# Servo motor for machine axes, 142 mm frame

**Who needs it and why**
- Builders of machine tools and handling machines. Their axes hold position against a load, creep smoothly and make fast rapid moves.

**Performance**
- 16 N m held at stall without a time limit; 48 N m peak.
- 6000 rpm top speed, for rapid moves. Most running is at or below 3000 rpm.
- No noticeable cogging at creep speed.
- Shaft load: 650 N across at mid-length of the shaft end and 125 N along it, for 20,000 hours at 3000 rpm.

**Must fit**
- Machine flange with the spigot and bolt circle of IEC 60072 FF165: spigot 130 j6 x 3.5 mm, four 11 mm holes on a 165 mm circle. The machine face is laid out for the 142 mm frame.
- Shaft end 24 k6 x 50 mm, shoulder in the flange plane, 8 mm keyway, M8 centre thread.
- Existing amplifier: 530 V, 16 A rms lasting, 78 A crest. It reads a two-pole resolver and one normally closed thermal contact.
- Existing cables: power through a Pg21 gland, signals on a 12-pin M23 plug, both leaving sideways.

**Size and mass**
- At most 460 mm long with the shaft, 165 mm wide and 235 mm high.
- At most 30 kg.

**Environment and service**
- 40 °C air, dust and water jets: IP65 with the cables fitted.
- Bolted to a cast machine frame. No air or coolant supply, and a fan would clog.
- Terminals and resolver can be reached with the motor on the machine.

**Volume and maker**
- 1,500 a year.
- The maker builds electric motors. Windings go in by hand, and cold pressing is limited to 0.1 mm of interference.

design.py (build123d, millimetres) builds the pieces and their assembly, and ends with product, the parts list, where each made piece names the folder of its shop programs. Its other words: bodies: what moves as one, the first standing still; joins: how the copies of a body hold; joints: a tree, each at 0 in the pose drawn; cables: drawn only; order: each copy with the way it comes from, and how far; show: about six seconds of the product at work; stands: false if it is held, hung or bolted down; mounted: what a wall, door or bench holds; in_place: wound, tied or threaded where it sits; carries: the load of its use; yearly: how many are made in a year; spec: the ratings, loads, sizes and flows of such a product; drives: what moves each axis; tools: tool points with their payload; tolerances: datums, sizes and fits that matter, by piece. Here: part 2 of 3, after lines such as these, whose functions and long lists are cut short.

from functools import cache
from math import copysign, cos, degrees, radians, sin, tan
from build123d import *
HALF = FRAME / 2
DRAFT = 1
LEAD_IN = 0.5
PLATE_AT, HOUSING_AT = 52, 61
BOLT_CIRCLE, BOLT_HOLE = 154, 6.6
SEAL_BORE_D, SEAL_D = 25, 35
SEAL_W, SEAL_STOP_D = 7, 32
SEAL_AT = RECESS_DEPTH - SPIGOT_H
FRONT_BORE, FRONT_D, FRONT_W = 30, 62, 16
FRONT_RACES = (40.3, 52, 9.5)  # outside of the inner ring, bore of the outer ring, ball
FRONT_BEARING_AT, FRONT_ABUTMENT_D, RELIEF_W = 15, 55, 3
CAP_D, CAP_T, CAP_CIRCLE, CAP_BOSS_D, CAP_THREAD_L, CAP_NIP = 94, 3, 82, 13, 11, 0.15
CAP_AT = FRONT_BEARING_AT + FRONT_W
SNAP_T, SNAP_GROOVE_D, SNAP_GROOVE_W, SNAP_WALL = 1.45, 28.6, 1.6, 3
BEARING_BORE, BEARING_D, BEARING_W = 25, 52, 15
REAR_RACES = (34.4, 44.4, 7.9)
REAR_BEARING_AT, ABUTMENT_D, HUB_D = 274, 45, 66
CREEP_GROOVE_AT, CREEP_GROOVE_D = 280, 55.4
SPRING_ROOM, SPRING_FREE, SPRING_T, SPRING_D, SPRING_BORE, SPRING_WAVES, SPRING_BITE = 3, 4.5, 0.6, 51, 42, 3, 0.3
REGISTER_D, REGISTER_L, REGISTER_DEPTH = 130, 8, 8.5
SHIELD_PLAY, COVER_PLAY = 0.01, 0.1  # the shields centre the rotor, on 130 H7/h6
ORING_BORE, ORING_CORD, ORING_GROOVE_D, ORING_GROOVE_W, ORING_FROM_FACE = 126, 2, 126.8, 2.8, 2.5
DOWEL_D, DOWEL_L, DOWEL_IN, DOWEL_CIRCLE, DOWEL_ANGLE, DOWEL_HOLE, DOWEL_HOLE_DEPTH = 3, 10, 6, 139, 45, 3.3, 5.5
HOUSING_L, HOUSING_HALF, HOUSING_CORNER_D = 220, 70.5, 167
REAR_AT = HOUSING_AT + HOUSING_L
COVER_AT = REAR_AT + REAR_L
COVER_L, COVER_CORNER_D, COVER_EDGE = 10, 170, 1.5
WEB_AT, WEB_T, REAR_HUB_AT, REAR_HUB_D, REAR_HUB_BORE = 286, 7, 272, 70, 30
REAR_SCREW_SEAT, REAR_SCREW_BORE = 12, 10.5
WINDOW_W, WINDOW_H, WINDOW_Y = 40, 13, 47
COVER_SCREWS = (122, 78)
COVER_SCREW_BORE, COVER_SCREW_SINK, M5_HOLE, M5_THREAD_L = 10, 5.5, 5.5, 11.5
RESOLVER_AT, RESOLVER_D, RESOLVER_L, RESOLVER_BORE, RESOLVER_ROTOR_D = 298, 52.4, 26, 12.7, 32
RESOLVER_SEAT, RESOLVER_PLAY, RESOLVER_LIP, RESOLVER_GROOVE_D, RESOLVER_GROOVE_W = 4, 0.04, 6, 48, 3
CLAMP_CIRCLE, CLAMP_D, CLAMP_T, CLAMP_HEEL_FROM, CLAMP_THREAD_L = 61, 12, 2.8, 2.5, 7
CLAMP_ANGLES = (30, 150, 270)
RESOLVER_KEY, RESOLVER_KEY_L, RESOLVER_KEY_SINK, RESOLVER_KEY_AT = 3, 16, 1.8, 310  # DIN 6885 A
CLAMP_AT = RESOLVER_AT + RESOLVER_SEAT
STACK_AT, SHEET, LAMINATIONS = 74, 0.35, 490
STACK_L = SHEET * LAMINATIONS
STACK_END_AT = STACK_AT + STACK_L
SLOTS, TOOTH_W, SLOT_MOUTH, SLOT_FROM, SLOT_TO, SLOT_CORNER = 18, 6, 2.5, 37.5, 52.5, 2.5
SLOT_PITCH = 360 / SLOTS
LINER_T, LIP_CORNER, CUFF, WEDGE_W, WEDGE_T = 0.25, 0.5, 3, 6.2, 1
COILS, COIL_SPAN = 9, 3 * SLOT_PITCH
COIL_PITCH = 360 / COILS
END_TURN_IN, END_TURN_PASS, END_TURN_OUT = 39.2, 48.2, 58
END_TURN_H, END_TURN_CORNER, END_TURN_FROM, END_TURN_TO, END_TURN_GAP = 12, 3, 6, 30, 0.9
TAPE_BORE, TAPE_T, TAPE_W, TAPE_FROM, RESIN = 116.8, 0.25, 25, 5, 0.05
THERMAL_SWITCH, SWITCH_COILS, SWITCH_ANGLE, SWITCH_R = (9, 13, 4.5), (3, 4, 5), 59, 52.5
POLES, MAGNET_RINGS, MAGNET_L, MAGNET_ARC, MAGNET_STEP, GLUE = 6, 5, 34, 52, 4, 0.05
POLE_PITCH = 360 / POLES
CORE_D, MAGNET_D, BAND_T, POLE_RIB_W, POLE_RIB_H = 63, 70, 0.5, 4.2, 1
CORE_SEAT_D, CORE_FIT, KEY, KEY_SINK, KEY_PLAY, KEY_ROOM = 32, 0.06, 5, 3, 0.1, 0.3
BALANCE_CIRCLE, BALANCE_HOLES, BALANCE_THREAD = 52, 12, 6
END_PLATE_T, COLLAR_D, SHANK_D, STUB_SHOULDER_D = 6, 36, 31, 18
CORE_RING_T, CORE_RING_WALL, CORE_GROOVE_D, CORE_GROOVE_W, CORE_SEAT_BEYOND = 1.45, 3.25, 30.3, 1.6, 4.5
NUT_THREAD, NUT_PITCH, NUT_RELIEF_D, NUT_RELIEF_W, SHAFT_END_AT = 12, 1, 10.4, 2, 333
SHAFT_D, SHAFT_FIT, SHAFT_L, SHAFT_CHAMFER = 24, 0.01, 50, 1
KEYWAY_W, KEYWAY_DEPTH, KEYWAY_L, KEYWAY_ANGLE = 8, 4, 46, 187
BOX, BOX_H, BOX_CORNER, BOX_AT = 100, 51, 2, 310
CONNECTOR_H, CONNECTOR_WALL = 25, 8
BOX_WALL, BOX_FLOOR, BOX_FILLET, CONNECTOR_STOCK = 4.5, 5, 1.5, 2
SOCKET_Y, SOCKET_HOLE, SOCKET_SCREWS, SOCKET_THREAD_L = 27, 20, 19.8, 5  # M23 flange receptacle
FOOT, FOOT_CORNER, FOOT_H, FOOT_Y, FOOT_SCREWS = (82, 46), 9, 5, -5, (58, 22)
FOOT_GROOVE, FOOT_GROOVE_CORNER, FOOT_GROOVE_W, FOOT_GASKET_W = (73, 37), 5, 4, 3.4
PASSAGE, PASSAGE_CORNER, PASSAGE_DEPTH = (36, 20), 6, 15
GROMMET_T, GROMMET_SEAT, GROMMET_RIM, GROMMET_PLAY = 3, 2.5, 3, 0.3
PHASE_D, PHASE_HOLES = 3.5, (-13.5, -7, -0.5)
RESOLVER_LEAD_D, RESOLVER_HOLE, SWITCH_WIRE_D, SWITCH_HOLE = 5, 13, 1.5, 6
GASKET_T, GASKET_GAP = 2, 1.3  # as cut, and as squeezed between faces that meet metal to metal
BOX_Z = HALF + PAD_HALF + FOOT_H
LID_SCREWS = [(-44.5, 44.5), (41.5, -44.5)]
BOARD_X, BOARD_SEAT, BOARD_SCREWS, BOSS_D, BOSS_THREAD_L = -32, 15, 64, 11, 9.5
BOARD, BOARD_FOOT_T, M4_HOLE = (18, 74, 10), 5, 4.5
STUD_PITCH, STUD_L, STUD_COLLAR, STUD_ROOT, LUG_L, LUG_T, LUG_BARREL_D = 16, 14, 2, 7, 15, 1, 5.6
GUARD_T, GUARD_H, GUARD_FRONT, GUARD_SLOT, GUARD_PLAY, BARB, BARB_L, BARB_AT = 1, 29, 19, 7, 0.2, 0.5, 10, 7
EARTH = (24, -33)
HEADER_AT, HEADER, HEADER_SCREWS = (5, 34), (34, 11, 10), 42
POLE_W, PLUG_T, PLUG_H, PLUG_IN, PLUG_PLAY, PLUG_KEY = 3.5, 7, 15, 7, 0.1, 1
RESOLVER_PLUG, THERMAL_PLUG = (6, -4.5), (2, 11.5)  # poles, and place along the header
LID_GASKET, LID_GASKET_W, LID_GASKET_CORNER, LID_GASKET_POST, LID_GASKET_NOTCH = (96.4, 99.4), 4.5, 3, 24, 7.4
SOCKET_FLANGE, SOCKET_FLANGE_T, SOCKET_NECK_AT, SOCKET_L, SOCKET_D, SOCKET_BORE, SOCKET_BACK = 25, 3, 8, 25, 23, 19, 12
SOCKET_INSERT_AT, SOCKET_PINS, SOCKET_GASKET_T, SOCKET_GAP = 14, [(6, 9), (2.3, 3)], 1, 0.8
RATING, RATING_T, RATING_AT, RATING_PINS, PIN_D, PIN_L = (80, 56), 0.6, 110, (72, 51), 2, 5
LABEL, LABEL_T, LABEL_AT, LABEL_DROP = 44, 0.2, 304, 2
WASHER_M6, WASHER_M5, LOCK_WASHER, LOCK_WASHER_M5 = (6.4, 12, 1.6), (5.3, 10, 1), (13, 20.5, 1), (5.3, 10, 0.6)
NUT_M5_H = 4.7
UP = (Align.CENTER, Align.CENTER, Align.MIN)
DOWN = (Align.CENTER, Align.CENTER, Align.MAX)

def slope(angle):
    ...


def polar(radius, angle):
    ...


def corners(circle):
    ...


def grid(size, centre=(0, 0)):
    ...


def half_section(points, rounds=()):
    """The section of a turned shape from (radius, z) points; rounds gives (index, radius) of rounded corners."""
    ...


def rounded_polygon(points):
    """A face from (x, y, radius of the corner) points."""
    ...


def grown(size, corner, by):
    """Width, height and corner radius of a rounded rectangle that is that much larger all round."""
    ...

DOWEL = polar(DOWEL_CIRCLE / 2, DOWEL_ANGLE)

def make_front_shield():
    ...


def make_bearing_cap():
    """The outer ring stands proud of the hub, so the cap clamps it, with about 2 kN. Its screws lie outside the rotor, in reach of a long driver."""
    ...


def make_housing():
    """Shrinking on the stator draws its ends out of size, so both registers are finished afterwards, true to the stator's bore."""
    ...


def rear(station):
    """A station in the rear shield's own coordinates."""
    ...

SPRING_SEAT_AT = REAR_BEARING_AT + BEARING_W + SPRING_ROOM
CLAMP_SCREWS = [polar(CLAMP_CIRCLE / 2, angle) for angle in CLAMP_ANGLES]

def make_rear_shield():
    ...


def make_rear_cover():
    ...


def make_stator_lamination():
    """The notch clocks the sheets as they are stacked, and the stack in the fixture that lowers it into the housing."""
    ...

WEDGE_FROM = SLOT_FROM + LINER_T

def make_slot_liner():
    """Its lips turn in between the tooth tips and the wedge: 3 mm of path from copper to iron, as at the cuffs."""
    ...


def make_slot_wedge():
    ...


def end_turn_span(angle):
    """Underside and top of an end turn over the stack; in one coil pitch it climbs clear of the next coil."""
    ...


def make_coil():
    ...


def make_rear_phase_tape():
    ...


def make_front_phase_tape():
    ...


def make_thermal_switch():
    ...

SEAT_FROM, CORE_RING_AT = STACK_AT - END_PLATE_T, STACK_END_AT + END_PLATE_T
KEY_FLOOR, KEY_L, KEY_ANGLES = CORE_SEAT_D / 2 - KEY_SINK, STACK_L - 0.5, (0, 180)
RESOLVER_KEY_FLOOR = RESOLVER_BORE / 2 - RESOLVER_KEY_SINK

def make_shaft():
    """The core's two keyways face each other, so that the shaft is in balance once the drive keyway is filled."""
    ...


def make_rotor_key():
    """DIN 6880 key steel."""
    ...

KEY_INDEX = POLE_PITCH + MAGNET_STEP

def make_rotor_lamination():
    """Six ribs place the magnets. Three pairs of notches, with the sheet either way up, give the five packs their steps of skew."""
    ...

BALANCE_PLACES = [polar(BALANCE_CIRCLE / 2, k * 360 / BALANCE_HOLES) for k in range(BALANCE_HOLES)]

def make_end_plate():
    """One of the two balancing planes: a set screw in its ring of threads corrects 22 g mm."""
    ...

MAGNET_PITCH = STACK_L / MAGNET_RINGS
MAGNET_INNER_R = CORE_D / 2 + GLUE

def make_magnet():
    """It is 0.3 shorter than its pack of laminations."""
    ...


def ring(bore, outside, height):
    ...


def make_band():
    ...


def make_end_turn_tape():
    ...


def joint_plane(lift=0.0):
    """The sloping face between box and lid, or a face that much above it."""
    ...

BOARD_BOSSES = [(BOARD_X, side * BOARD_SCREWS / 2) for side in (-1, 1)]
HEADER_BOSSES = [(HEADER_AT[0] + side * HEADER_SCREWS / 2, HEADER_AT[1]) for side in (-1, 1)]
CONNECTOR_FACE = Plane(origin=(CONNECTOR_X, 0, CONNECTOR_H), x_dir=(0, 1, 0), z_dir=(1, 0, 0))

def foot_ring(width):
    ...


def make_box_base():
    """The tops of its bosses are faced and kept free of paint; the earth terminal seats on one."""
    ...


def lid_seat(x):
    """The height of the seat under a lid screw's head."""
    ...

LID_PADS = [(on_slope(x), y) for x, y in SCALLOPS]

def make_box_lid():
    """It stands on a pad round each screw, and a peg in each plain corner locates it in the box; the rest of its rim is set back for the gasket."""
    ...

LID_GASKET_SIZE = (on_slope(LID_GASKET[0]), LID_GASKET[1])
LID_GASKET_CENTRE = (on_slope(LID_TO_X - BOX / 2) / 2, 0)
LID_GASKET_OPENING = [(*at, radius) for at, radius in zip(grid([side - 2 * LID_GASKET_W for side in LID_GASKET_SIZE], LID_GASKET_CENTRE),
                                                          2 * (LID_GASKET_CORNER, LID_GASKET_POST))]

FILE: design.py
def lid_gasket_outline():
    """Two plain corners, and two that are notched to pass inside the lid's pads."""
    edge = grid(LID_GASKET_SIZE, LID_GASKET_CENTRE)
    points = []
    for plain, (x, y), pad in zip(edge[::2], edge[1::2], LID_PADS):
        inner_x, inner_y = (v - copysign(LID_GASKET_NOTCH, v) for v in pad)
        points += [(*plain, LID_GASKET_CORNER), (inner_x, y, 1), (inner_x, inner_y, LID_GASKET_NOTCH), (x, inner_y, 1)]
    return points


def make_lid_gasket():
    with BuildPart() as gasket:
        with BuildSketch():
            add(rounded_polygon(lid_gasket_outline()))
            add(rounded_polygon(LID_GASKET_OPENING), mode=Mode.SUBTRACT)
        extrude(amount=GASKET_T)
    return gasket.part


def make_foot_gasket():
    with BuildPart() as gasket:
        extrude(foot_ring(FOOT_GASKET_W), GASKET_T)
    return gasket.part


GROMMET = grown(PASSAGE, PASSAGE_CORNER, GROMMET_RIM - GROMMET_PLAY)
GROMMET_HOLES = [*[(x, PHASE_D) for x in PHASE_HOLES], (SWITCH_HOLE, 2 * SWITCH_WIRE_D), (RESOLVER_HOLE, RESOLVER_LEAD_D)]


def make_lead_grommet():
    """One of two halves that close round the finished leads and hold them off the metal where they pass into the box."""
    with BuildPart() as grommet:
        with BuildSketch():
            RectangleRounded(*GROMMET)
            for x, d in GROMMET_HOLES:
                with Locations((x, 0)):
                    Circle(d / 2, mode=Mode.SUBTRACT)
            split(bisect_by=Plane.ZX)
        extrude(amount=GROMMET_T / 2, both=True)
    return grommet.part


def make_rating_plate():
    with BuildPart() as plate:
        with BuildSketch():
            RectangleRounded(*RATING, 1)
            with Locations(*grid(RATING_PINS)):
                Circle(PIN_D / 2 + 0.1, mode=Mode.SUBTRACT)
        extrude(amount=RATING_T)
    return plate.part


def make_warning_label():
    with BuildPart() as label:
        with BuildSketch():
            RectangleRounded(LABEL, LABEL, 1)
        extrude(amount=LABEL_T)
    return label.part


# ---------------------------------------------------------------- bought parts

def turned(points, rounds=()):
    with BuildPart() as part:
        revolve(half_section(points, rounds), Axis.Z)
    return part.part


def raceway(bore, outside, width, radius):
    with BuildPart() as track:
        with Locations((0, 0, width / 2)):
            Torus((bore + outside) / 4, radius)
    return track.part


def inner_ring(bore, outside, width, races):
    land, _, ball = races
    with BuildPart() as inner:
        add(ring(bore, land, width))
        add(raceway(bore, outside, width, ball / 2 + 0.04), mode=Mode.SUBTRACT)
    return inner.part


def outer_ring(bore, outside, width, races):
    inner_land, land, ball = races
    with BuildPart() as outer:
        add(ring(land, outside, width))
        chamfer(outer.edges().filter_by(GeomType.CIRCLE).sort_by(SortBy.RADIUS)[-2:], LEAD_IN)
        with Locations((0, 0, 0.5), (0, 0, width - 1.5)):
            add(ring(inner_land + 0.2, land + 1, 1))
        add(raceway(bore, outside, width, ball / 2))
    return outer.part


def make_front_inner_ring():
    return inner_ring(FRONT_BORE, FRONT_D, FRONT_W, FRONT_RACES)


def make_front_outer_ring():
    return outer_ring(FRONT_BORE, FRONT_D, FRONT_W, FRONT_RACES)


def make_bearing_inner():
    return inner_ring(BEARING_BORE, BEARING_D, BEARING_W, REAR_RACES)


def make_bearing_outer():
    return outer_ring(BEARING_BORE, BEARING_D, BEARING_W, REAR_RACES)


def open_ring(bore, wall, thickness, gap):
    with BuildPart() as part:
        add(ring(bore, bore + 2 * wall, thickness))
        with Locations((0, (bore + wall) / 2)):
            Box(gap, 2 * wall, thickness, align=UP, mode=Mode.SUBTRACT)
    return part.part


def make_snap_ring():
    return open_ring(SNAP_GROOVE_D, SNAP_WALL, SNAP_T, 1)


def make_core_ring():
    return open_ring(CORE_GROOVE_D, CORE_RING_WALL, CORE_RING_T, 1)


def make_wave_spring():
    swing = (SPRING_ROOM + SPRING_BITE - SPRING_T) / 2
    rims = [Edge.make_spline([(*polar(d / 2, a), swing * (1 + cos(radians(SPRING_WAVES * a)))) for a in range(0, 360, 10)], periodic=True)
            for d in (SPRING_BORE, SPRING_D)]
    with BuildPart() as spring:
        add(Solid.extrude(Face.make_surface_from_curves(*rims), (0, 0, SPRING_T)))
    return spring.part


def make_shaft_seal():
    """DIN 3760 AS, 25 x 35 x 7: dust lip outside, sprung lip inside."""
    lip, rim = SEAL_BORE_D / 2 - 0.1, SEAL_D / 2 + 0.05
    return turned([(lip, 0.3), (lip + 1.2, 0), (lip + 1.6, 0.8), (lip + 2.6, 0.8), (lip + 3, 0), (rim - 0.4, 0), (rim, 0.4), (rim, SEAL_W), (rim - 1.6, SEAL_W),
                   (rim - 1.6, 2.4), (lip + 2, 2.4), (lip + 2.6, 6), (lip + 1, 6.2), (lip, 5), (lip + 0.9, 2), (lip + 0.8, 1.2), (lip, 0.8)])


def o_ring(bore):
    with BuildPart() as part:
        Torus((bore + ORING_CORD) / 2, ORING_CORD / 2)
    return part.part


def make_o_ring():
    return o_ring(ORING_BORE)


def make_creep_ring():
    return o_ring(BEARING_D)


def make_resolver_stator():
    bore, r, groove = RESOLVER_ROTOR_D / 2 + 0.3, (RESOLVER_D - RESOLVER_PLAY) / 2, RESOLVER_GROOVE_D / 2
    return turned([(bore + 7, 0), (r - 0.3, 0), (r, 0.3), (r, RESOLVER_LIP), (groove, RESOLVER_LIP), (groove, RESOLVER_LIP + RESOLVER_GROOVE_W),
                   (r, RESOLVER_LIP + RESOLVER_GROOVE_W), (r, RESOLVER_L - 0.5), (r - 0.5, RESOLVER_L), (bore, RESOLVER_L), (bore, 3), (bore + 7, 3)])


def make_resolver_rotor():
    """A slotted, wound core and the coil of the rotary transformer, on one sleeve with a keyway."""
    bore, r = RESOLVER_BORE / 2, RESOLVER_ROTOR_D / 2
    with BuildPart() as rotor:
        revolve(half_section([(bore, 0), (9, 0), (9, 1), (r - 2, 1), (r - 2, 4), (r, 4), (r, 9), (r - 2, 9), (r - 2, 12), (r - 4, 12), (r - 4, 16), (r, 16), (r, 18),
                              (r - 2, 18), (r - 2, 22), (r, 22), (r, 24), (10, 24), (10, RESOLVER_L), (bore, RESOLVER_L)]), Axis.Z)
        with Locations((0, 0, 4)):
            with PolarLocations(r, 20):
                Box(3, 0.8, 5, align=UP, mode=Mode.SUBTRACT)
        Box(RESOLVER_KEY_FLOOR + RESOLVER_KEY + KEY_ROOM, RESOLVER_KEY + 0.02, RESOLVER_L, align=(Align.MIN, Align.CENTER, Align.MIN), mode=Mode.SUBTRACT)
    return rotor.part


def make_resolver_key():
    with BuildPart() as key:
        with BuildSketch(Plane.YZ):
            SlotOverall(RESOLVER_KEY_L, RESOLVER_KEY, rotation=90)
        extrude(amount=RESOLVER_KEY)
    return key.part


CLAMP_HEEL = RESOLVER_LIP - RESOLVER_SEAT


def make_resolver_clamp():
    """It stands on its heel and on the resolver's lip, with the screw between them."""
    with BuildPart() as clamp:
        add(ring(3.2, CLAMP_D, CLAMP_HEEL + CLAMP_T))
        with Locations((CLAMP_HEEL_FROM, 0)):
            Box(CLAMP_D, CLAMP_D, CLAMP_HEEL, align=(Align.MAX, Align.CENTER, Align.MIN), mode=Mode.SUBTRACT)
    return clamp.part


STUDS = [(0, k * STUD_PITCH) for k in (-1, 0, 1)]
BLOCK_L = 3 * STUD_PITCH + 2


def make_terminal_board():
    width, length, height = BOARD
    with BuildPart() as board:
        with BuildSketch():
            SlotOverall(length, width, rotation=90)
        extrude(amount=BOARD_FOOT_T)
        Box(width, BLOCK_L, height, align=UP)
        with Locations((0, 0, BARB_AT)):
            with GridLocations(1, BLOCK_L, 1, 2):
                Box(BARB_L + 2 * GUARD_PLAY, 4 * BARB, 2, align=UP, mode=Mode.SUBTRACT)
        with Locations((0, 0, height)):
            with GridLocations(1, STUD_PITCH, 1, 4):
                Box(width, 2, 8, align=UP)
            with Locations(*STUDS):
                Cylinder(5 / 2, STUD_ROOT, align=DOWN, mode=Mode.SUBTRACT)
        with GridLocations(1, BOARD_SCREWS, 1, 2):
            Cylinder(M4_HOLE / 2, BOARD_FOOT_T, align=UP, mode=Mode.SUBTRACT)
    return board.part


def make_terminal_guard():
    """A hood over the studs, slotted for the leads; a barb in each cheek, ramped both ways, catches in the board."""
    inside, back = BLOCK_L + 2 * GUARD_PLAY, -BOARD[0] / 2
    along_x = (Align.MIN, Align.CENTER, Align.MIN)
    with BuildPart() as guard:
        with Locations((back, 0)):
            Box(GUARD_FRONT - back, inside + 2 * GUARD_T, GUARD_H, align=along_x)
            fillet(guard.faces().sort_by(Axis.Z)[-1].edges().sort_by(Axis.X)[1:], GUARD_T)
            Box(GUARD_FRONT - back - GUARD_T, inside, GUARD_H - GUARD_T, align=along_x, mode=Mode.SUBTRACT)
            Box(BOARD[0] + GUARD_PLAY, BOARD[1], BOARD_FOOT_T, align=along_x, mode=Mode.SUBTRACT)
        with Locations(*[(GUARD_FRONT, y) for _, y in STUDS]):
            Box(4 * GUARD_T, GUARD_SLOT, GUARD_H - 3 * GUARD_T, align=UP, mode=Mode.SUBTRACT)
        with BuildSketch(Plane.YZ):
            Polygon((inside / 2, BARB_AT), (inside / 2, BARB_AT + 2), (BLOCK_L / 2 - BARB, BARB_AT + 1.4), align=None)
            mirror(about=Plane.YZ)
        extrude(amount=BARB_L / 2, both=True)
    return guard.part


def make_terminal_stud():
    top = STUD_COLLAR + STUD_L
    return turned([(0, -STUD_ROOT), (2.5, -STUD_ROOT), (2.5, 0), (5, 0), (5, STUD_COLLAR), (2.5, STUD_COLLAR), (2.5, top - 0.5), (2, top), (0, top)])


def make_ring_lug():
    """DIN 46234, for an M5 stud."""
    with BuildPart() as lug:
        with BuildSketch():
            Circle(5)
            Rectangle(LUG_L - 4, 4, align=(Align.MIN, Align.CENTER))
            Circle(2.65, mode=Mode.SUBTRACT)
        extrude(amount=LUG_T)
        with BuildSketch(Plane.YZ.offset(LUG_L)):
            with Locations((0, LUG_BARREL_D / 2 + 0.1)):
                Circle(LUG_BARREL_D / 2)
                Circle(1.8, mode=Mode.SUBTRACT)
        extrude(amount=-6)
    return lug.part


def plug_outline(poles, play=0.0):
    """A row of poles, with a key on one side."""
    with BuildSketch() as outline:
        Rectangle(poles * POLE_W + 2 * play, PLUG_T + 2 * play)
        with Locations(((poles - 1) * POLE_W / 2, -PLUG_T / 2)):
            Rectangle(1.5 * PLUG_KEY + 2 * play, 2 * PLUG_KEY + 2 * play)
    return outline.sketch


def make_signal_header():
    length, width, height = HEADER
    with BuildPart() as header:
        with BuildSketch():
            SlotCenterToCenter(HEADER_SCREWS, width - 2)
            with GridLocations(HEADER_SCREWS, 1, 2, 1):
                Circle(M4_HOLE / 2, mode=Mode.SUBTRACT)
        extrude(amount=BOARD_FOOT_T)
        Box(length, width, height, align=UP)
        for poles, x in (RESOLVER_PLUG, THERMAL_PLUG):
            with BuildSketch(Plane((x, 0, height))):
                add(plug_outline(poles, PLUG_PLAY))
            extrude(amount=-PLUG_IN, mode=Mode.SUBTRACT)
            with Locations((x, width / 2, height - PLUG_IN / 2)):
                Box(POLE_W + 2 * PLUG_PLAY, width - PLUG_T, 2 + 2 * PLUG_PLAY, mode=Mode.SUBTRACT)
    return header.part


def plug(poles):
    """Its barb is ramped both ways."""
    with BuildPart() as part:
        extrude(plug_outline(poles), PLUG_H)
        chamfer(part.faces().sort_by(Axis.Z)[0].edges(), LEAD_IN)
        with BuildSketch(Plane.YZ):
            Polygon((PLUG_T / 2, PLUG_IN / 2 - 1), (PLUG_T / 2 + BARB, PLUG_IN / 2 + 0.4), (PLUG_T / 2, PLUG_IN / 2 + 1), align=None)
        extrude(amount=POLE_W / 2, both=True)
    return part.part


def make_resolver_plug():
    return plug(RESOLVER_PLUG[0])


def make_thermal_plug():
    return plug(THERMAL_PLUG[0])


SOCKET_HOLES = grid((SOCKET_SCREWS, SOCKET_SCREWS))
SOCKET_SHANK_D = SOCKET_HOLE - 0.2


def socket_plate(thickness):
    with BuildPart() as plate:
        with BuildSketch():
            RectangleRounded(SOCKET_FLANGE, SOCKET_FLANGE, 2.5)
            Circle(SOCKET_SHANK_D / 2, mode=Mode.SUBTRACT)
            with Locations(*SOCKET_HOLES):
                Circle(1.35, mode=Mode.SUBTRACT)
        extrude(amount=thickness)
    return plate.part


def make_socket_gasket():
    return socket_plate(SOCKET_GASKET_T)


def make_socket_flange():
    with BuildPart() as flange:
        add(socket_plate(SOCKET_FLANGE_T))
        add(ring(SOCKET_SHANK_D, SOCKET_D - 0.6, SOCKET_NECK_AT - SOCKET_GAP))
    return flange.part


def make_socket_shell():
    """M23 x 1 for the plug's nut."""
    shank, r, bore = SOCKET_SHANK_D / 2, SOCKET_D / 2, SOCKET_BORE / 2
    return turned([(bore - 1.5, -CONNECTOR_WALL), (shank - 0.4, -CONNECTOR_WALL), (shank, 0.4 - CONNECTOR_WALL), (shank, SOCKET_NECK_AT), (r - 0.8, SOCKET_NECK_AT), (r - 0.8, 10),
                   (r - 0.1, 10.3), (r - 0.1, 12), (r - 1, 12.3), (r - 1, 18), (r - 0.1, 18.6), (r - 0.1, 22), (r - 0.9, 22.6), (r - 0.9, SOCKET_L),
                   (bore, SOCKET_L), (bore, SOCKET_INSERT_AT), (bore - 1.5, SOCKET_INSERT_AT)])


PIN_PLACES = [polar(radius, 90 + k * 360 / count) for radius, count in SOCKET_PINS for k in range(count)]


def make_socket_insert():
    with BuildPart() as insert:
        with BuildSketch(Plane.XY.offset(2 - SOCKET_BACK)):
            Circle(SOCKET_BORE / 2 - 1.5)
            with Locations(*PIN_PLACES):
                Circle(0.5, mode=Mode.SUBTRACT)
        extrude(amount=SOCKET_INSERT_AT + SOCKET_BACK - 2)
    return insert.part


def make_socket_pin():
    return turned([(0, -SOCKET_BACK), (0.5, -SOCKET_BACK), (0.5, SOCKET_L - 4.4), (0.2, SOCKET_L - 4), (0, SOCKET_L - 4)])


def shank(d, length):
    return [(0, -length), (0.38 * d, -length), (d / 2, 0.12 * d - length), (d / 2, 0)]


def cap_screw(d, length, head, key):
    """ISO 4762."""
    with BuildPart() as screw:
        revolve(half_section([*shank(d, length), (head / 2, 0), (head / 2, 0.9 * d), (head / 2 - 0.08 * d, d), (0, d)]), Axis.Z)
        with BuildSketch(Plane.XY.offset(d)):
            RegularPolygon(key / 2, 6, major_radius=False)
        extrude(amount=-0.55 * d, mode=Mode.SUBTRACT)
    return screw.part


def pan_screw(d, length, head, height):
    """ISO 7045."""
    with BuildPart() as screw:
        revolve(half_section([*shank(d, length), (head / 2, 0), (head / 2, height), (0, height)], [(5, 0.55 * height)]), Axis.Z)
        with Locations((0, 0, height)):
            for turn in (0, 90):
                Box(d, 0.22 * d, 0.6 * height, rotation=(0, 0, turn), align=DOWN, mode=Mode.SUBTRACT)
    return screw.part


def hexagon(across, height):
    with BuildPart() as head:
        with BuildSketch():
            RegularPolygon(across / 2, 6, major_radius=False)
        extrude(amount=height)
        corner = across / 2 / cos(radians(30)) + 0.01
        edge = (corner - across / 2) * slope(30)
        revolve(half_section([(0, 0), (corner, 0), (corner, height - edge), (across / 2 - 0.1, height), (0, height)]), Axis.Z, mode=Mode.INTERSECT)
    return head.part


def nut(d, across, height):
    with BuildPart() as part:
        add(hexagon(across, height))
        Cylinder(d / 2, height, align=UP, mode=Mode.SUBTRACT)
    return part.part


def make_front_bolt():
    with BuildPart() as bolt:
        add(hexagon(10, 4))
        revolve(half_section([*shank(6, 25), (0, 0)]), Axis.Z)
    return bolt.part


def make_front_washer():
    return ring(*WASHER_M6)


def make_terminal_washer():
    return ring(*WASHER_M5)


def make_terminal_lock_washer():
    return ring(*LOCK_WASHER_M5)


def make_lock_washer():
    return ring(*LOCK_WASHER)


def make_resolver_nut():
    return nut(NUT_THREAD, 18, 6)


def make_terminal_nut():
    return nut(5, 8, NUT_M5_H)


def make_rear_screw():
    return cap_screw(6, 25, 10, 5)


def make_cover_screw():
    return cap_screw(5, 12, 8.5, 4)


def make_foot_screw():
    return cap_screw(5, 20, 8.5, 4)


def make_lid_screw():
    return pan_screw(5, 16, 9.5, 3.7)


def make_board_screw():
    return cap_screw(4, 12, 7, 3)


def make_cap_screw():
    return cap_screw(4, 12, 7, 3)


def make_header_screw():
    return cap_screw(4, 12, 7, 3)


def make_balance_screw():
    """ISO 4026."""
    with BuildPart() as screw:
        revolve(half_section([*shank(BALANCE_THREAD, END_PLATE_T), (0, 0)]), Axis.Z)
        with BuildSketch():
            RegularPolygon(BALANCE_THREAD / 4, 6, major_radius=False)
        extrude(amount=-END_PLATE_T / 3, mode=Mode.SUBTRACT)
    return screw.part


def make_clamp_screw():
    return cap_screw(3, 10, 5.5, 2.5)


def make_earth_screw():
    return pan_screw(5, 10, 9.5, 3.7)


def make_socket_screw():
    return pan_screw(2.5, 8, 5, 2.1)


def make_dowel():
    with BuildPart() as dowel:
        Cylinder(DOWEL_D / 2, DOWEL_L, align=UP)
        chamfer(dowel.edges().filter_by(GeomType.CIRCLE), 0.3)
    return dowel.part


def make_drive_stud():
    """ISO 8746 round-head grooved pin."""
    return turned([*shank(PIN_D, PIN_L), (1.8, 0), (1.8, 1.3), (0, 1.3)], [(5, 1.2)])


# ---------------------------------------------------------------- places

MOTOR = Location(Plane(origin=(0, 0, HALF), x_dir=(-1, 0, 0), z_dir=(0, 1, 0)))
BOX_PLACE = Pos(0, BOX_AT, BOX_Z)
SOCKET = BOX_PLACE * Location(CONNECTOR_FACE) * Pos(X=SOCKET_Y)
BOARD_PLACE = BOX_PLACE * Pos(BOARD_X, 0, BOARD_SEAT)
LUG_H = BOARD[2] + STUD_COLLAR
NUT_H = LUG_H + LUG_T + WASHER_M5[2]
EARTH_PLACE = BOX_PLACE * Pos(*EARTH, BOARD_SEAT)
HEADER_PLACE = BOX_PLACE * Pos(*HEADER_AT, BOARD_SEAT)
PLUG_AT = HEADER[2] - PLUG_IN
FOOT_PLACE = BOX_PLACE * Pos(0, FOOT_Y, -FOOT_H)
RATING_PLACE = Location(Plane(origin=(HOUSING_HALF, RATING_AT, HALF), x_dir=(0, 1, 0), z_dir=(1, 0, 0)))
LABEL_PLACE = Location(Plane(origin=(HALF - rear(LABEL_AT) * slope(DRAFT), LABEL_AT, HALF - LABEL_DROP), x_dir=(-slope(DRAFT), 1, 0), z_dir=(1, slope(DRAFT), 0)))
FORWARD = Rot(X=180)
ORING_AT = ORING_FROM_FACE + ORING_GROOVE_W / 2
SKEWS = range(-(MAGNET_RINGS // 2), MAGNET_RINGS // 2 + 1)
MAGNETS = [(STACK_AT + (k + 0.5) * MAGNET_PITCH - MAGNET_L / 2, KEYWAY_ANGLE + skew * MAGNET_STEP + pole * POLE_PITCH - MAGNET_ARC / 2)
           for k, skew in enumerate(SKEWS) for pole in range(POLES)]
BALANCE_PAIR = BALANCE_PLACES[::BALANCE_HOLES // 2]


def along(station, turn=0, at=(0, 0)):
    return MOTOR * Pos(*at, station) * Rot(Z=turn)


def rotor_sheet(k):
    """Each pack sits on the keys by another pair of notches; the last two are turned over."""
    skew = SKEWS[k * MAGNET_RINGS // LAMINATIONS]
    place = along(STACK_AT + k * SHEET, KEYWAY_ANGLE + skew * KEY_INDEX)
    return place * Pos(Z=SHEET) * FORWARD if skew > 0 else place


def end_turn_top(angle):
    return STACK_END_AT + end_turn_span(angle)[1]


SWITCH_PLACES = [along(end_turn_top(SWITCH_ANGLE) + TAPE_T + 2 * RESIN, k * COIL_PITCH + SWITCH_ANGLE) * Pos(X=SWITCH_R) for k in SWITCH_COILS]

if __name__ == "__main__":
    stator_lamination, rotor_lamination = make_stator_lamination(), make_rotor_lamination()
    liner, wedge, coil, magnet, end_plate = make_slot_liner(), make_slot_wedge(), make_coil(), make_magnet(), make_end_plate()
    front_tape, rear_tape, switch, key = make_front_phase_tape(), make_rear_phase_tape(), make_thermal_switch(), make_rotor_key()
    seal_ring, dowel, clamp, weight, grommet = make_o_ring(), make_dowel(), make_resolver_clamp(), make_balance_screw(), make_lead_grommet()
    stud, lug, washer, pin = make_terminal_stud(), make_ring_lug(), make_terminal_washer(), make_socket_pin()
    assembly = Compound(children=[
        along(HOUSING_AT) * make_housing(),  # Housing-1
        along(0) * make_front_shield(),  # Front shield-1
        along(REAR_AT) * make_rear_shield(),  # Rear shield-1
        along(COVER_AT) * make_rear_cover(),  # Rear cover-1
        *[along(at) * seal_ring for at in (HOUSING_AT + ORING_AT, REAR_AT - ORING_AT, COVER_AT - ORING_AT)],  # O-ring
        *[along(at, 0, DOWEL) * dowel for at in (HOUSING_AT + DOWEL_IN - DOWEL_L, REAR_AT - DOWEL_IN)],  # Dowel
        *[along(PLATE_AT, 0, at) * FORWARD * make_front_washer() for at in corners(BOLT_CIRCLE)],  # Front washer
        *[along(PLATE_AT - WASHER_M6[2], 30, at) * FORWARD * make_front_bolt() for at in corners(BOLT_CIRCLE)],  # Front bolt
        *[along(REAR_AT + REAR_SCREW_SEAT, 0, at) * make_rear_screw() for at in corners(BOLT_CIRCLE)],  # Rear screw
        *[along(COVER_AT + COVER_L - COVER_SCREW_SINK, 0, at) * make_cover_screw() for at in grid(COVER_SCREWS)],  # Cover screw
        *[along(STACK_AT + k * SHEET) * stator_lamination for k in range(LAMINATIONS)],  # Stator lamination
        *[along(STACK_AT, k * SLOT_PITCH) * liner for k in range(SLOTS)],  # Slot liner
        *[along(STACK_AT - CUFF, k * SLOT_PITCH) * Pos(X=WEDGE_FROM) * wedge for k in range(SLOTS)],  # Slot wedge
        *[along(STACK_AT, k * COIL_PITCH) * coil for k in range(COILS)],  # Coil
        *[along(STACK_AT, k * COIL_PITCH) * front_tape for k in range(COILS)],  # Front phase tape
        *[along(STACK_END_AT, k * COIL_PITCH) * rear_tape for k in range(COILS)],  # Rear phase tape
        *[place * switch for place in SWITCH_PLACES],  # Thermal switch
        *[along(at) * make_end_turn_tape() for at in (STACK_AT - TAPE_FROM - TAPE_W, STACK_END_AT + TAPE_FROM)],  # End turn tape
        along(0, KEYWAY_ANGLE) * make_shaft(),  # Shaft-1
        *[along(STACK_AT + STACK_L / 2, KEYWAY_ANGLE + angle) * Pos(X=KEY_FLOOR) * key for angle in KEY_ANGLES],  # Rotor key
        *[rotor_sheet(k) * rotor_lamination for k in range(LAMINATIONS)],  # Rotor lamination
        *[along(at) * end_plate for at in (SEAT_FROM, STACK_END_AT)],  # End plate
        *[along(station, 0, at) * way * weight for station, way in ((SEAT_FROM, FORWARD), (CORE_RING_AT, Pos())) for at in BALANCE_PAIR],  # Balance screw
        along(CORE_RING_AT) * make_core_ring(),  # Core ring-1
        *[along(at, turn) * magnet for at, turn in MAGNETS],  # Magnet
        along(STACK_AT - END_PLATE_T / 2) * make_band(),  # Band-1
        along(FRONT_BEARING_AT) * make_front_inner_ring(),  # Front inner ring-1
        along(FRONT_BEARING_AT) * make_front_outer_ring(),  # Front outer ring-1
        along(CAP_AT) * make_bearing_cap(),  # Bearing cap-1
        *[along(CAP_AT + CAP_T, 0, at) * make_cap_screw() for at in corners(CAP_CIRCLE)],  # Cap screw
        along(REAR_BEARING_AT) * make_bearing_inner(),  # Bearing inner ring-1

        along(REAR_BEARING_AT) * make_bearing_outer(),  # Bearing outer ring-1
        along(CREEP_GROOVE_AT + ORING_GROOVE_W / 2) * make_creep_ring(),  # Bearing O-ring-1
        along(FRONT_BEARING_AT - SNAP_T) * make_snap_ring(),  # Snap ring-1
        along(SEAL_AT) * make_shaft_seal(),  # Shaft seal-1
        along(SPRING_SEAT_AT) * FORWARD * make_wave_spring(),  # Wave spring-1
        along(RESOLVER_AT) * make_resolver_stator(),  # Resolver stator-1
        along(RESOLVER_AT, KEYWAY_ANGLE) * make_resolver_rotor(),  # Resolver rotor-1
        along(RESOLVER_KEY_AT, KEYWAY_ANGLE) * Pos(X=RESOLVER_KEY_FLOOR) * make_resolver_key(),  # Resolver key-1
        along(RESOLVER_AT + RESOLVER_L) * make_lock_washer(),  # Lock washer-1
        along(RESOLVER_AT + RESOLVER_L + LOCK_WASHER[2]) * make_resolver_nut(),  # Resolver nut-1
        *[along(CLAMP_AT, turn, at) * clamp for turn, at in zip(CLAMP_ANGLES, CLAMP_SCREWS)],  # Resolver clamp
        *[along(CLAMP_AT + CLAMP_HEEL + CLAMP_T, 0, at) * make_clamp_screw() for at in CLAMP_SCREWS],  # Clamp screw
        *[FOOT_PLACE * Pos(Z=-GROMMET_SEAT / 2) * Rot(X=turn) * grommet for turn in (0, 180)],  # Lead grommet
        FOOT_PLACE * Pos(Z=GASKET_GAP - GASKET_T) * make_foot_gasket(),  # Foot gasket-1
        BOX_PLACE * make_box_base(),  # Box base-1
        *[BOX_PLACE * Pos(*at, BOX_FLOOR) * make_foot_screw() for at in grid(FOOT_SCREWS, (0, FOOT_Y))],  # Foot screw
        BOARD_PLACE * make_terminal_board(),  # Terminal board-1
        *[BOARD_PLACE * Pos(*at, BOARD[2]) * stud for at in STUDS],  # Terminal stud
        *[BOX_PLACE * Pos(*at, BOARD_SEAT + BOARD_FOOT_T) * make_board_screw() for at in BOARD_BOSSES],  # Board screw
        *[BOARD_PLACE * Pos(*at, LUG_H) * lug for at in STUDS],  # Ring lug
        *[BOARD_PLACE * Pos(*at, LUG_H + LUG_T) * washer for at in STUDS],  # Terminal washer
        *[BOARD_PLACE * Pos(*at, z) * make_terminal_nut() for z in (NUT_H, NUT_H + NUT_M5_H + LOCK_WASHER_M5[2]) for at in STUDS],  # Terminal nut
        *[BOARD_PLACE * Pos(*at, NUT_H + NUT_M5_H) * make_terminal_lock_washer() for at in STUDS],  # Terminal lock washer
        BOARD_PLACE * make_terminal_guard(),  # Terminal guard-1
        EARTH_PLACE * make_terminal_lock_washer(),  # Earth lock washer-1
        EARTH_PLACE * Pos(Z=LOCK_WASHER_M5[2]) * washer,  # Earth washer-1
        EARTH_PLACE * Pos(Z=WASHER_M5[2] + LOCK_WASHER_M5[2]) * make_earth_screw(),  # Earth screw-1
        HEADER_PLACE * make_signal_header(),  # Signal header-1
        *[BOX_PLACE * Pos(*at, BOARD_SEAT + BOARD_FOOT_T) * make_header_screw() for at in HEADER_BOSSES],  # Header screw
        HEADER_PLACE * Pos(RESOLVER_PLUG[1], 0, PLUG_AT) * make_resolver_plug(),  # Resolver plug-1
        HEADER_PLACE * Pos(THERMAL_PLUG[1], 0, PLUG_AT) * make_thermal_plug(),  # Thermal plug-1
        SOCKET * make_socket_gasket(),  # Socket gasket-1
        SOCKET * Pos(Z=SOCKET_GAP) * make_socket_flange(),  # Socket flange-1
        SOCKET * make_socket_shell(),  # Socket shell-1
        SOCKET * make_socket_insert(),  # Socket insert-1
        *[SOCKET * Pos(*at) * pin for at in PIN_PLACES],  # Socket pin
        *[SOCKET * Pos(*at, SOCKET_GAP + SOCKET_FLANGE_T) * make_socket_screw() for at in SOCKET_HOLES],  # Socket screw
        BOX_PLACE * Location(joint_plane(GASKET_GAP - GASKET_T)) * make_lid_gasket(),  # Lid gasket-1
        BOX_PLACE * make_box_lid(),  # Box lid-1
        *[BOX_PLACE * Pos(x, y, lid_seat(x)) * make_lid_screw() for x, y in LID_SCREWS],  # Lid screw
        RATING_PLACE * make_rating_plate(),  # Rating plate-1
        *[RATING_PLACE * Pos(*at, RATING_T) * make_drive_stud() for at in grid(RATING_PINS)],  # Drive stud
        LABEL_PLACE * make_warning_label(),  # Warning label-1
    ])


# ---------------------------------------------------------------- product

TO_REAR, TO_FRONT, UPWARD, DOWNWARD, TO_SIDE = [0, 1, 0], [0, -1, 0], [0, 0, 1], [0, 0, -1], [1, 0, 0]
BLACK = "#26252b paint"


def copies(name, count):
    return [f"{name}-{k + 1}" for k in range(count)]


def put(names, way, travel):
    return {"put": names if isinstance(names, list) else [names], "from": way, "travel": travel}


def made(folder, material, finish, **more):
    return {"folder": folder, "material": material, "finish": finish, **more}


def bought(name, material, finish, grams, **more):
    return {"bought": name, "material": material, "finish": finish, "grams": grams, **more}


def round_fit(d, station, size, angle=0):
    return {"at": [*polar(d / 2, angle), station], "size": size}


def register_fit(station, size):
    return round_fit(REGISTER_D, station, size)


def radial(angle):
    return [-cos(radians(angle)), 0, sin(radians(angle))]


def round_motor(radius, angle, station, lean=None):
    """A cable's point at that radius and angle; lean gives its direction as (round the motor, toward the rear)."""
    x, y = polar(radius, angle)
    point = ["frame", [-x, station, HALF + y]]
    return point + [[lean[0] * sin(radians(angle)), lean[1], lean[0] * cos(radians(angle))]] if lean else point


def in_box(x, y, z, way):
    return ["frame", [x, BOX_AT + y, BOX_Z + z], way]


def through_grommet(x, y=0.0):
    return [in_box(x, FOOT_Y + y, z - FOOT_H, UPWARD) for z in (-GROMMET_T - 1, 1)]


def through_window(x, across, aside=0.0):
    """From the rear shield's window round and up through the grommet."""
    return [["frame", [x, WEB_AT + 3, HALF + WINDOW_Y - aside], [across, 1, 0.2]], *through_grommet(x, aside)]


def phase_lead(k, finish):
    start, y, z = COIL_SPAN - 10, STUDS[k][1], BOARD_SEAT + LUG_H + LUG_BARREL_D / 2 + 0.1
    return {"d": PHASE_D, "finish": finish, "through": [round_motor(SWITCH_R, k * COIL_PITCH + start, end_turn_top(start), (1 - k, 0.9)),
                                                        *through_window(PHASE_HOLES[k], 0.6 * (1 - k)), in_box(BOARD_X + LUG_L - 4, y, z, [-1, 0, 0])]}


def coil_link(k, step, radius, arrives):
    """The five strands, sleeved, from the end of coil k to a later coil."""
    first, last = k * COIL_PITCH + COIL_SPAN, (k + step) * COIL_PITCH + arrives
    over, root = end_turn_top(COIL_SPAN) + PHASE_D, max(radius, END_TURN_IN + END_TURN_CORNER)
    between = [round_motor(radius, first + (last - first) * n / 4, over, (1, 0)) for n in (1, 2, 3)]
    return {"d": PHASE_D, "finish": "beige plastic", "through": [round_motor(root, first, end_turn_top(COIL_SPAN), (1, 0.7)), *between,
                                                                 round_motor(root, last, end_turn_top(arrives), (1, -0.9))]}


def socket_back(pin):
    return ["frame", list((SOCKET * Pos(*PIN_PLACES[pin], -SOCKET_BACK)).position), TO_SIDE]


def plug_top(x, way):
    return in_box(HEADER_AT[0] + x, HEADER_AT[1], BOARD_SEAT + PLUG_AT + PLUG_H, way)


def header_side(x, way):
    return in_box(HEADER_AT[0] + x, HEADER_AT[1] - HEADER[1] / 2, BOARD_SEAT + PLUG_AT, way)


def switch_end(k, end, aside=0.0):
    """A lead at one end of a thermal switch, heading round the motor toward the box."""
    at = SWITCH_PLACES[k] * Pos(aside, end * (THERMAL_SWITCH[1] / 2 - 1), THERMAL_SWITCH[2] / 2)
    return ["frame", list(at.position), round_motor(1, SWITCH_COILS[k] * COIL_PITCH + SWITCH_ANGLE, 0, (-1, 0))[2]]


def signal_wire(*through):
    return {"d": SWITCH_WIRE_D, "finish": "white plastic", "through": list(through)}


def signal_sleeve(*through):
    return {"d": RESOLVER_LEAD_D, "finish": "#e0303c rubber", "through": list(through)}


def thermal_wires():
    """From the header to the socket, from switch to switch, and from the first and the last switch to their plug."""
    angles, over = [k * COIL_PITCH + SWITCH_ANGLE for k in SWITCH_COILS], end_turn_top(SWITCH_ANGLE) + THERMAL_SWITCH[2] + 2 * SWITCH_WIRE_D
    out = [switch_end(0, -1)]
    back = [switch_end(2, -1, 2), *[round_motor(SWITCH_R + 2, angle, over, (-1, 0)) for angle in angles[1::-1]]]
    wires = [signal_wire(switch_end(k + 1, -1, -2), switch_end(k, 1)) for k in (0, 1)]
    for k, start in enumerate((out, back)):
        side = k - 0.5
        pole = THERMAL_PLUG[1] + side * POLE_W
        wires += [signal_wire(*start, round_motor(SWITCH_R + 2 * k + 2, angles[0] - COIL_PITCH, over, (-1, 0)), *through_window(SWITCH_HOLE, -0.8, side * SWITCH_WIRE_D),
                              in_box(HEADER_AT[0] + pole, HEADER_AT[1] - 12, 43, TO_REAR), plug_top(pole, DOWNWARD)),
                  signal_wire(header_side(pole, TO_FRONT), socket_back(k + 2))]
    return wires


def resolver_leads():
    """From the resolver to its plug, and from the header to the socket."""
    x = RESOLVER_PLUG[1]
    return [signal_sleeve(round_motor(RESOLVER_D / 2, 105, RESOLVER_AT + RESOLVER_L / 2) + [radial(105)], *through_grommet(RESOLVER_HOLE),
                          in_box(HEADER_AT[0] + x + 3, HEADER_AT[1] - 17, 47, TO_REAR), plug_top(x, [0, 0.3, -1])),
            signal_sleeve(header_side(x, [0.5, -1, 0]), in_box(21, 13, 16, TO_SIDE), socket_back(-1)[:2] + [[1, 0.8, 0.3]])]


STATOR_SHEETS, ROTOR_SHEETS = copies("Stator lamination", LAMINATIONS), copies("Rotor lamination", LAMINATIONS)
ENDS = ("Front", "Rear")
SOCKET_PARTS = ["Socket gasket-1", "Socket flange-1", "Socket shell-1", "Socket insert-1", *copies("Socket pin", len(PIN_PLACES))]
FRONT_BEARING = "deep groove ball bearing 6206-2Z C3, 30 x 62 x 16, grease for 150 C"
BEARING = "deep groove ball bearing 6205-2Z C3, 25 x 52 x 15, grease for 150 C"
PHASE_TAPE = "aramid insulating tape, 0.13 x 15, class H, half lapped"
RESOLVER = "resolver, frameless, size 21, two poles, 7 V 10 kHz, ratio 0.5, keyed bore"
RECEPTACLE = "M23 signal socket, flange receptacle, 12 pins, keyed, 7 A 160 V, with gasket"
BOARD_NAME = "motor terminal board, three M5 studs, 690 V 40 A"
SERRATED_M5 = "serrated lock washer DIN 6798 A 5.3"
REGISTER_LANDS = (ORING_FROM_FACE / 2, REGISTER_L - 2 * LEAD_IN)
SHIELD_H6 = [SHIELD_PLAY - 0.025, SHIELD_PLAY]

product = {
    "name": "Brushless servo motor, 142 mm frame, 16 N m",
    "yearly": 1500,
    "pieces": {
        "Housing": made("housing", "aluminium 6063-T6", BLACK),
        "Front shield": made("front_shield", "aluminium A356", "aluminium", inside=BLACK),  # black all over but for its bare flange face and fits
        "Rear shield": made("rear_shield", "aluminium A356", BLACK),
        "Rear cover": made("rear_cover", "aluminium A356", BLACK),
        "Stator lamination": made("stator_lamination", "electrical steel M270-35A", "steel"),
        "Slot liner": made("slot_liner", "PET", "white plastic", flexible=True),  # aramid-faced polyester film
        "Slot wedge": made("slot_wedge", "phenolic laminate", "brown plastic"),
        "Shaft": made("shaft", "alloy steel 42CrMo4", "steel"),
        "Rotor key": made("rotor_key", "steel C45", "steel"),
        "Rotor lamination": made("rotor_lamination", "electrical steel M270-35A", "steel"),
        "End plate": made("end_plate", "brass C360", "brass"),
        "Bearing cap": made("bearing_cap", "structural steel S355", "zinc steel"),
        "Box base": made("box_base", "aluminium A356", BLACK),
        "Box lid": made("box_lid", "aluminium A356", BLACK),
        "Foot gasket": made("foot_gasket", "foam", "black rubber"),  # closed-cell silicone sponge with an adhesive back
        "Lid gasket": made("lid_gasket", "foam", "black rubber"),  # closed-cell silicone sponge with an adhesive back
        "Lead grommet": made("lead_grommet", "silicone", "black rubber"),
        "Rating plate": made("rating_plate", "aluminium 5052-H32", "aluminium"),
        "Warning label": made("warning_label", "PET", "#f0403c plastic"),
        # Only wire and tape are bought: the maker winds the coils and pulls them into the slots, and winds and cures the tapes
        "Coil": bought("enamelled copper wire 1.0 mm, class H, five in hand, wound to a motor coil of 14 turns", "copper", "copper", 260),
        "Front phase tape": bought(PHASE_TAPE, "PET", "beige plastic", 1),
        "Rear phase tape": bought(PHASE_TAPE, "PET", "beige plastic", 1),
        "End turn tape": bought(f"aramid insulating tape, {TAPE_T} x {TAPE_W}, class H", "PET", "white plastic", 2),
        "Band": bought("glass fibre banding tape with epoxy resin, 0.25 x 20, two layers", "glass", "#d8d2a8 plastic", 36),
        "Thermal switch": bought("thermal switch, normally closed, 155 C, 2.5 A, cap and leads with reinforced insulation for 690 V windings",
                                 "PBT-GF30", "blue plastic", 3),
        "Magnet": bought(f"NdFeB arc magnet N38UH, R{MAGNET_D / 2:g} x R{MAGNET_INNER_R:g} x {MAGNET_L}, {MAGNET_ARC} degrees",
                         "steel", "nickel", 26.5),
        "Balance screw": {"bought": f"ISO4026 M{BALANCE_THREAD}x{END_PLATE_T}"},
        "Front inner ring": bought(FRONT_BEARING, "bearing steel 100Cr6", "steel", 65),
        "Front outer ring": bought(FRONT_BEARING, "bearing steel 100Cr6", "steel", 135),
        "Bearing inner ring": bought(BEARING, "bearing steel 100Cr6", "steel", 42),
        "Bearing outer ring": bought(BEARING, "bearing steel 100Cr6", "steel", 86),
        "Bearing O-ring": {"bought": f"ORING {BEARING_D}x{ORING_CORD}", "material": "rubber FKM"},
        "Snap ring": bought("spiral retaining ring clip for a 30 mm shaft, DIN 471 groove", "spring steel", "blackened steel", 3.3, flexible=True),
        "Core ring": bought("spiral retaining ring clip for a 32 mm shaft, DIN 471 groove", "spring steel", "blackened steel", 3.8, flexible=True),
        "Wave spring": bought(f"wave spring washer {SPRING_D} x {SPRING_BORE} x {SPRING_T}, {SPRING_FREE} high when free, 125 N at {SPRING_ROOM}",
                              "spring steel", "blackened steel", 3, flexible=True),
        "Shaft seal": bought("shaft seal DIN 3760 AS 25 x 35 x 7, FKM", "rubber FKM", "black rubber", 7),
        "O-ring": {"bought": f"ORING {ORING_BORE}x{ORING_CORD}"},
        "Resolver stator": bought(RESOLVER, "steel", "steel", 170),
        "Resolver rotor": bought(RESOLVER, "steel", "copper", 70),
        "Resolver key": bought(f"parallel key DIN 6885 A {RESOLVER_KEY} x {RESOLVER_KEY} x {RESOLVER_KEY_L}", "steel C45", "steel", 1.1),
        "Resolver clamp": bought("synchro clamp 12 mm for M3", "stainless steel 303", "steel", 2.6),
        "Lock washer": bought("serrated lock washer DIN 6798 A 13", "spring steel", "zinc steel", 1.3),
        "Resolver nut": {"bought": f"ISO4035 M{NUT_THREAD}x{NUT_PITCH}"},  # the fine pitch is sold as DIN 439 B
        "Terminal board": bought(BOARD_NAME, "bakelite", "#5a2a1c plastic", 22),
        "Terminal stud": bought(BOARD_NAME, "brass C360", "brass", 5,
                                threads=[{"male": True, "d": 5, "pitch": 0.8, "from": [0, 0, STUD_COLLAR], "to": [0, 0, STUD_COLLAR + STUD_L]}]),
        "Ring lug": bought("crimp ring terminal DIN 46234 5-6, tinned", "copper", "zinc steel", 1.6),
        "Terminal washer": {"bought": "ISO7089 M5", "finish": "brass"},
        "Terminal nut": {"bought": "ISO4032 M5", "finish": "brass"},
        "Terminal lock washer": bought(SERRATED_M5, "phosphor bronze", "brass", 0.3),
        "Terminal guard": bought("clip-on guard for a three-stud terminal board", "PC", "clear", 5),
        "Earth washer": {"bought": "ISO7089 M5"},
        "Earth lock washer": bought(SERRATED_M5, "spring steel", "zinc steel", 0.3),
        "Earth screw": {"bought": "ISO7045 M5x10"},
        "Signal header": bought("flanged connector header, 6 + 2 poles, 3.5 mm pitch, keyed, 8 A 160 V", "PA6-GF30 V0", "black plastic", 5),
        "Resolver plug": bought("connector plug, 6 poles, 3.5 mm pitch, keyed, 8 A 160 V", "PA6 V0", "black plastic", 3),
        "Thermal plug": bought("connector plug, 2 poles, 3.5 mm pitch, keyed, 8 A 160 V", "PA6 V0", "black plastic", 1),
        "Socket gasket": bought(RECEPTACLE, "rubber NBR", "black rubber", 0.4),
        "Socket flange": bought(RECEPTACLE, "zinc", BLACK, 8),
        "Socket shell": bought(RECEPTACLE, "brass C360", "nickel", 28),
        "Socket insert": bought(RECEPTACLE, "PBT-GF30", "#6a3028 plastic", 6),
        "Socket pin": bought(RECEPTACLE, "brass C360", "brass", 0.2),
        "Socket screw": {"bought": "ISO7045 M2.5x8", "finish": "blackened steel"},
        "Dowel": {"bought": f"ISO2338 {DOWEL_D}x{DOWEL_L}"},
        "Front washer": {"bought": "ISO7089 M6", "finish": "blackened steel"},
        "Front bolt": {"bought": "ISO4017 M6x25", "finish": "blackened steel"},
        "Rear screw": {"bought": "ISO4762 M6x25"},
        "Cover screw": {"bought": "ISO4762 M5x12", "finish": "blackened steel"},
        "Cap screw": {"bought": "ISO4762 M4x12"},
        "Header screw": {"bought": "ISO4762 M4x12"},
        "Clamp screw": {"bought": "ISO4762 M3x10"},
        "Foot screw": {"bought": "ISO4762 M5x20"},
        "Board screw": {"bought": "ISO4762 M4x12"},
        "Lid screw": {"bought": "ISO7045 M5x16", "finish": "blackened steel"},
        "Drive stud": bought("round-head grooved pin ISO 8746 2 x 5", "stainless steel 304", "steel", 0.2),
    },
    "bodies": {
        "frame": ["Housing-1"],
        "rotor": ["Shaft-1", *copies("Rotor key", 2), *ROTOR_SHEETS, *copies("End plate", 2), *copies("Balance screw", 4), *copies("Magnet", len(MAGNETS)),
                  "Band-1", "Front inner ring-1", "Bearing inner ring-1", "Snap ring-1", "Core ring-1", "Resolver key-1", "Resolver rotor-1",
                  "Lock washer-1", "Resolver nut-1"],
    },
    "joins": [
        # Laminations are bonded by their varnish; a sheet more or less brings each stack to its length. The rotor core is pressed on the shaft.
        *[[a, b, "glue"] for sheets in (STATOR_SHEETS, ROTOR_SHEETS) for a, b in zip(sheets, sheets[1:])],
        *[[sheet, "Housing-1", "press"] for sheet in STATOR_SHEETS],
        *[["Shaft-1", sheet, "press"] for sheet in ROTOR_SHEETS],
        *[["Shaft-1", part, "press"] for part in (*copies("End plate", 2), "Front inner ring-1", "Bearing inner ring-1")],
        # Impregnating resin sets liners, wedges, coils, tapes and the thermal switches.
        *[[liner, STATOR_SHEETS[0], "glue"] for liner in copies("Slot liner", SLOTS)],
        *[[f"Coil-{k + 1}", f"{name}-{(2 * k + step) % SLOTS + 1}", "glue"] for k in range(COILS) for step in (0, 3) for name in ("Slot liner", "Slot wedge")],
        *[[f"{end} phase tape-{k + 1}", f"Coil-{k + 1}", "glue"] for end in ENDS for k in range(COILS)],
        *[[switch, f"Rear phase tape-{k + 1}", "glue"] for switch, k in zip(copies("Thermal switch", 3), SWITCH_COILS)],
        *[[tape, f"{end} phase tape-1", "glue"] for tape, end in zip(copies("End turn tape", 2), ENDS)],
        *[[magnet, ROTOR_SHEETS[int((k // POLES + 0.5) * LAMINATIONS / MAGNET_RINGS)], "glue"] for k, magnet in enumerate(copies("Magnet", len(MAGNETS)))],
        *[["Band-1", part, "glue"] for part in (*copies("Magnet", len(MAGNETS)), *copies("End plate", 2))],
        ["Shaft seal-1", "Front shield-1", "press"],
        *[[part, "Housing-1", "press"] for part in (*copies("Dowel", 2), *copies("Drive stud", 4))],
        ["Terminal guard-1", "Terminal board-1", "snap"],
        *[[part, "Signal header-1", "snap"] for part in ("Resolver plug-1", "Thermal plug-1")],
        ["Lid gasket-1", "Box lid-1", "glue"],
        ["Foot gasket-1", "Box base-1", "glue"],
        ["Socket shell-1", "Socket flange-1", "press"],
        *[[part, "Socket insert-1", "press"] for part in ("Socket shell-1", *copies("Socket pin", len(PIN_PLACES)))],
        ["Warning label-1", "Rear shield-1", "glue"],
    ],
    "joints": [{"name": "shaft", "type": "hinge", "on": "frame", "moves": "rotor", "at": [0, FRONT_BEARING_AT + FRONT_W / 2, HALF], "axis": TO_REAR}],
    # 42 turns a phase give 87 V peak between lines at 1000 rpm, which is 1.02 N m an ampere.
    # Rated and peak are stall torques, and the speed is the top speed: 530 V drives 16 N m up to about 5400 rpm, and 48 N m up to 4900.
    # At 6000 rpm the iron loses 190 W; with 110 W in the copper and 40 W of drag the flanged case is 70 K over the air, the winding 90 K.
    "drives": [{"joint": "shaft", "by": ["Coil-1", "Magnet-1"], "rated": 16, "peak": 48, "speed": 6000 * 6, "brake": False}],
    "tools": [{"on": "Shaft-1", "at": [0, -SHAFT_L / 2, HALF], "payload_kg": 65}],
    "carries": [{"on": ["Shaft-1"], "newtons": 650}],
    # Supply, from the servo amplifier in its cabinet, which also limits the current and holds the stop circuit:
    #   power:     three phases, 530 V peak, 16 A rms lasting, 78 A crest; Pg21 hole, studs U V W, phase leads, three coils a phase, star links
    #   earth:     the power cable's protective core on the earth screw, between its washers, on a bare boss; box, shields and housing meet on bare faces
    #   resolver:  7 V 10 kHz 50 mA in, sine and cosine out; six wires in a red sleeve to their plug, and from the header to the M23 socket
    #   thermal:   24 V 10 mA through three switches in series, one on each phase, to the amplifier's input; two double-insulated wires to their plug,
    #              and from the header to the M23 socket. Phase tape and the switch's cap both lie between this circuit and the winding.
    "cables": [
        *[phase_lead(k, finish) for k, finish in enumerate(("brown plastic", "black plastic", "grey plastic"))],
        *[coil_link(k, 3, END_TURN_IN + PHASE_D * (k % 3), COIL_SPAN - 15) for k in range(6)],
        *[coil_link(k, 1, END_TURN_OUT - PHASE_D, COIL_SPAN) for k in (6, 7)],
        *thermal_wires(),
        *resolver_leads(),
    ],
    # Screws of the frame, the cap, the box's foot and the balance screws get threadlocker. The earth screw goes in dry; it, the terminals
    # and the resolver nut have serrated washers. Lugs and plugs are fitted on the bench: they pass the window and the passage.
    "order": [
        {"put": ["Housing-1"]},
        {"group": "stator", "steps": [
            {"put": STATOR_SHEETS[:1]},
            *[put(sheet, TO_REAR, 5) for sheet in STATOR_SHEETS[1:]],
            put(copies("Slot liner", SLOTS), TO_REAR, STACK_L + 10),
            *[{"put": [coil], "in_place": "wound"} for coil in copies("Coil", COILS)],
            put(copies("Slot wedge", SLOTS), TO_REAR, STACK_L + 40),
            *[{"put": [tape], "in_place": "wound"} for end in ENDS for tape in copies(f"{end} phase tape", COILS)],
            put(copies("Thermal switch", 3), TO_REAR, 15),
            *[{"put": [tape], "in_place": "wound"} for tape in copies("End turn tape", 2)]]},
        put("@stator", TO_REAR, HOUSING_L + 20),
        # Once the housing is cold, its registers and its front face are turned to size, with the winding masked.
        put("Dowel-1", TO_FRONT, 25),
        put("Dowel-2", TO_REAR, 10),
        {"group": "rotor", "steps": [
            {"put": ["Shaft-1"]},
            # The end plates and the five packs of the core are pressed on one by one, warmed to 150 C.
            put("End plate-1", TO_REAR, SHAFT_END_AT - SEAT_FROM + 5),
            *[put(key, radial(KEYWAY_ANGLE + angle), 25) for key, angle in zip(copies("Rotor key", 2), KEY_ANGLES)],
            *[put(part, TO_REAR, SHAFT_END_AT - SEAT_FROM + 5) for part in (*ROTOR_SHEETS, "End plate-2")],
            put("Core ring-1", TO_REAR, SHAFT_END_AT - CORE_RING_AT + 5),
            # The magnets are glued between the ribs unmagnetised; the banded rotor is magnetised as one.
            *[put(magnet, radial(turn + MAGNET_ARC / 2), 25) for magnet, (_, turn) in zip(copies("Magnet", len(MAGNETS)), MAGNETS)],
            {"put": ["Band-1"], "in_place": "wound"},
            put("Resolver key-1", radial(KEYWAY_ANGLE), 35),
            # The rotor is balanced in two planes to G2.5 (25 g mm) with a half key, ISO 21940-32. The number and the holes of the
            # balance screws differ from rotor to rotor; a pair that cancels stands in each plate
            put(copies("Balance screw", 4)[:2], TO_FRONT, 125),
            put(copies("Balance screw", 4)[2:], TO_REAR, 90),
            put(["Bearing inner ring-1", "Bearing outer ring-1"], TO_REAR, 65),
            put("Bearing cap-1", TO_FRONT, 90),
            put(["Front inner ring-1", "Front outer ring-1"], TO_FRONT, 90),
            put("Snap ring-1", TO_FRONT, 70)]},
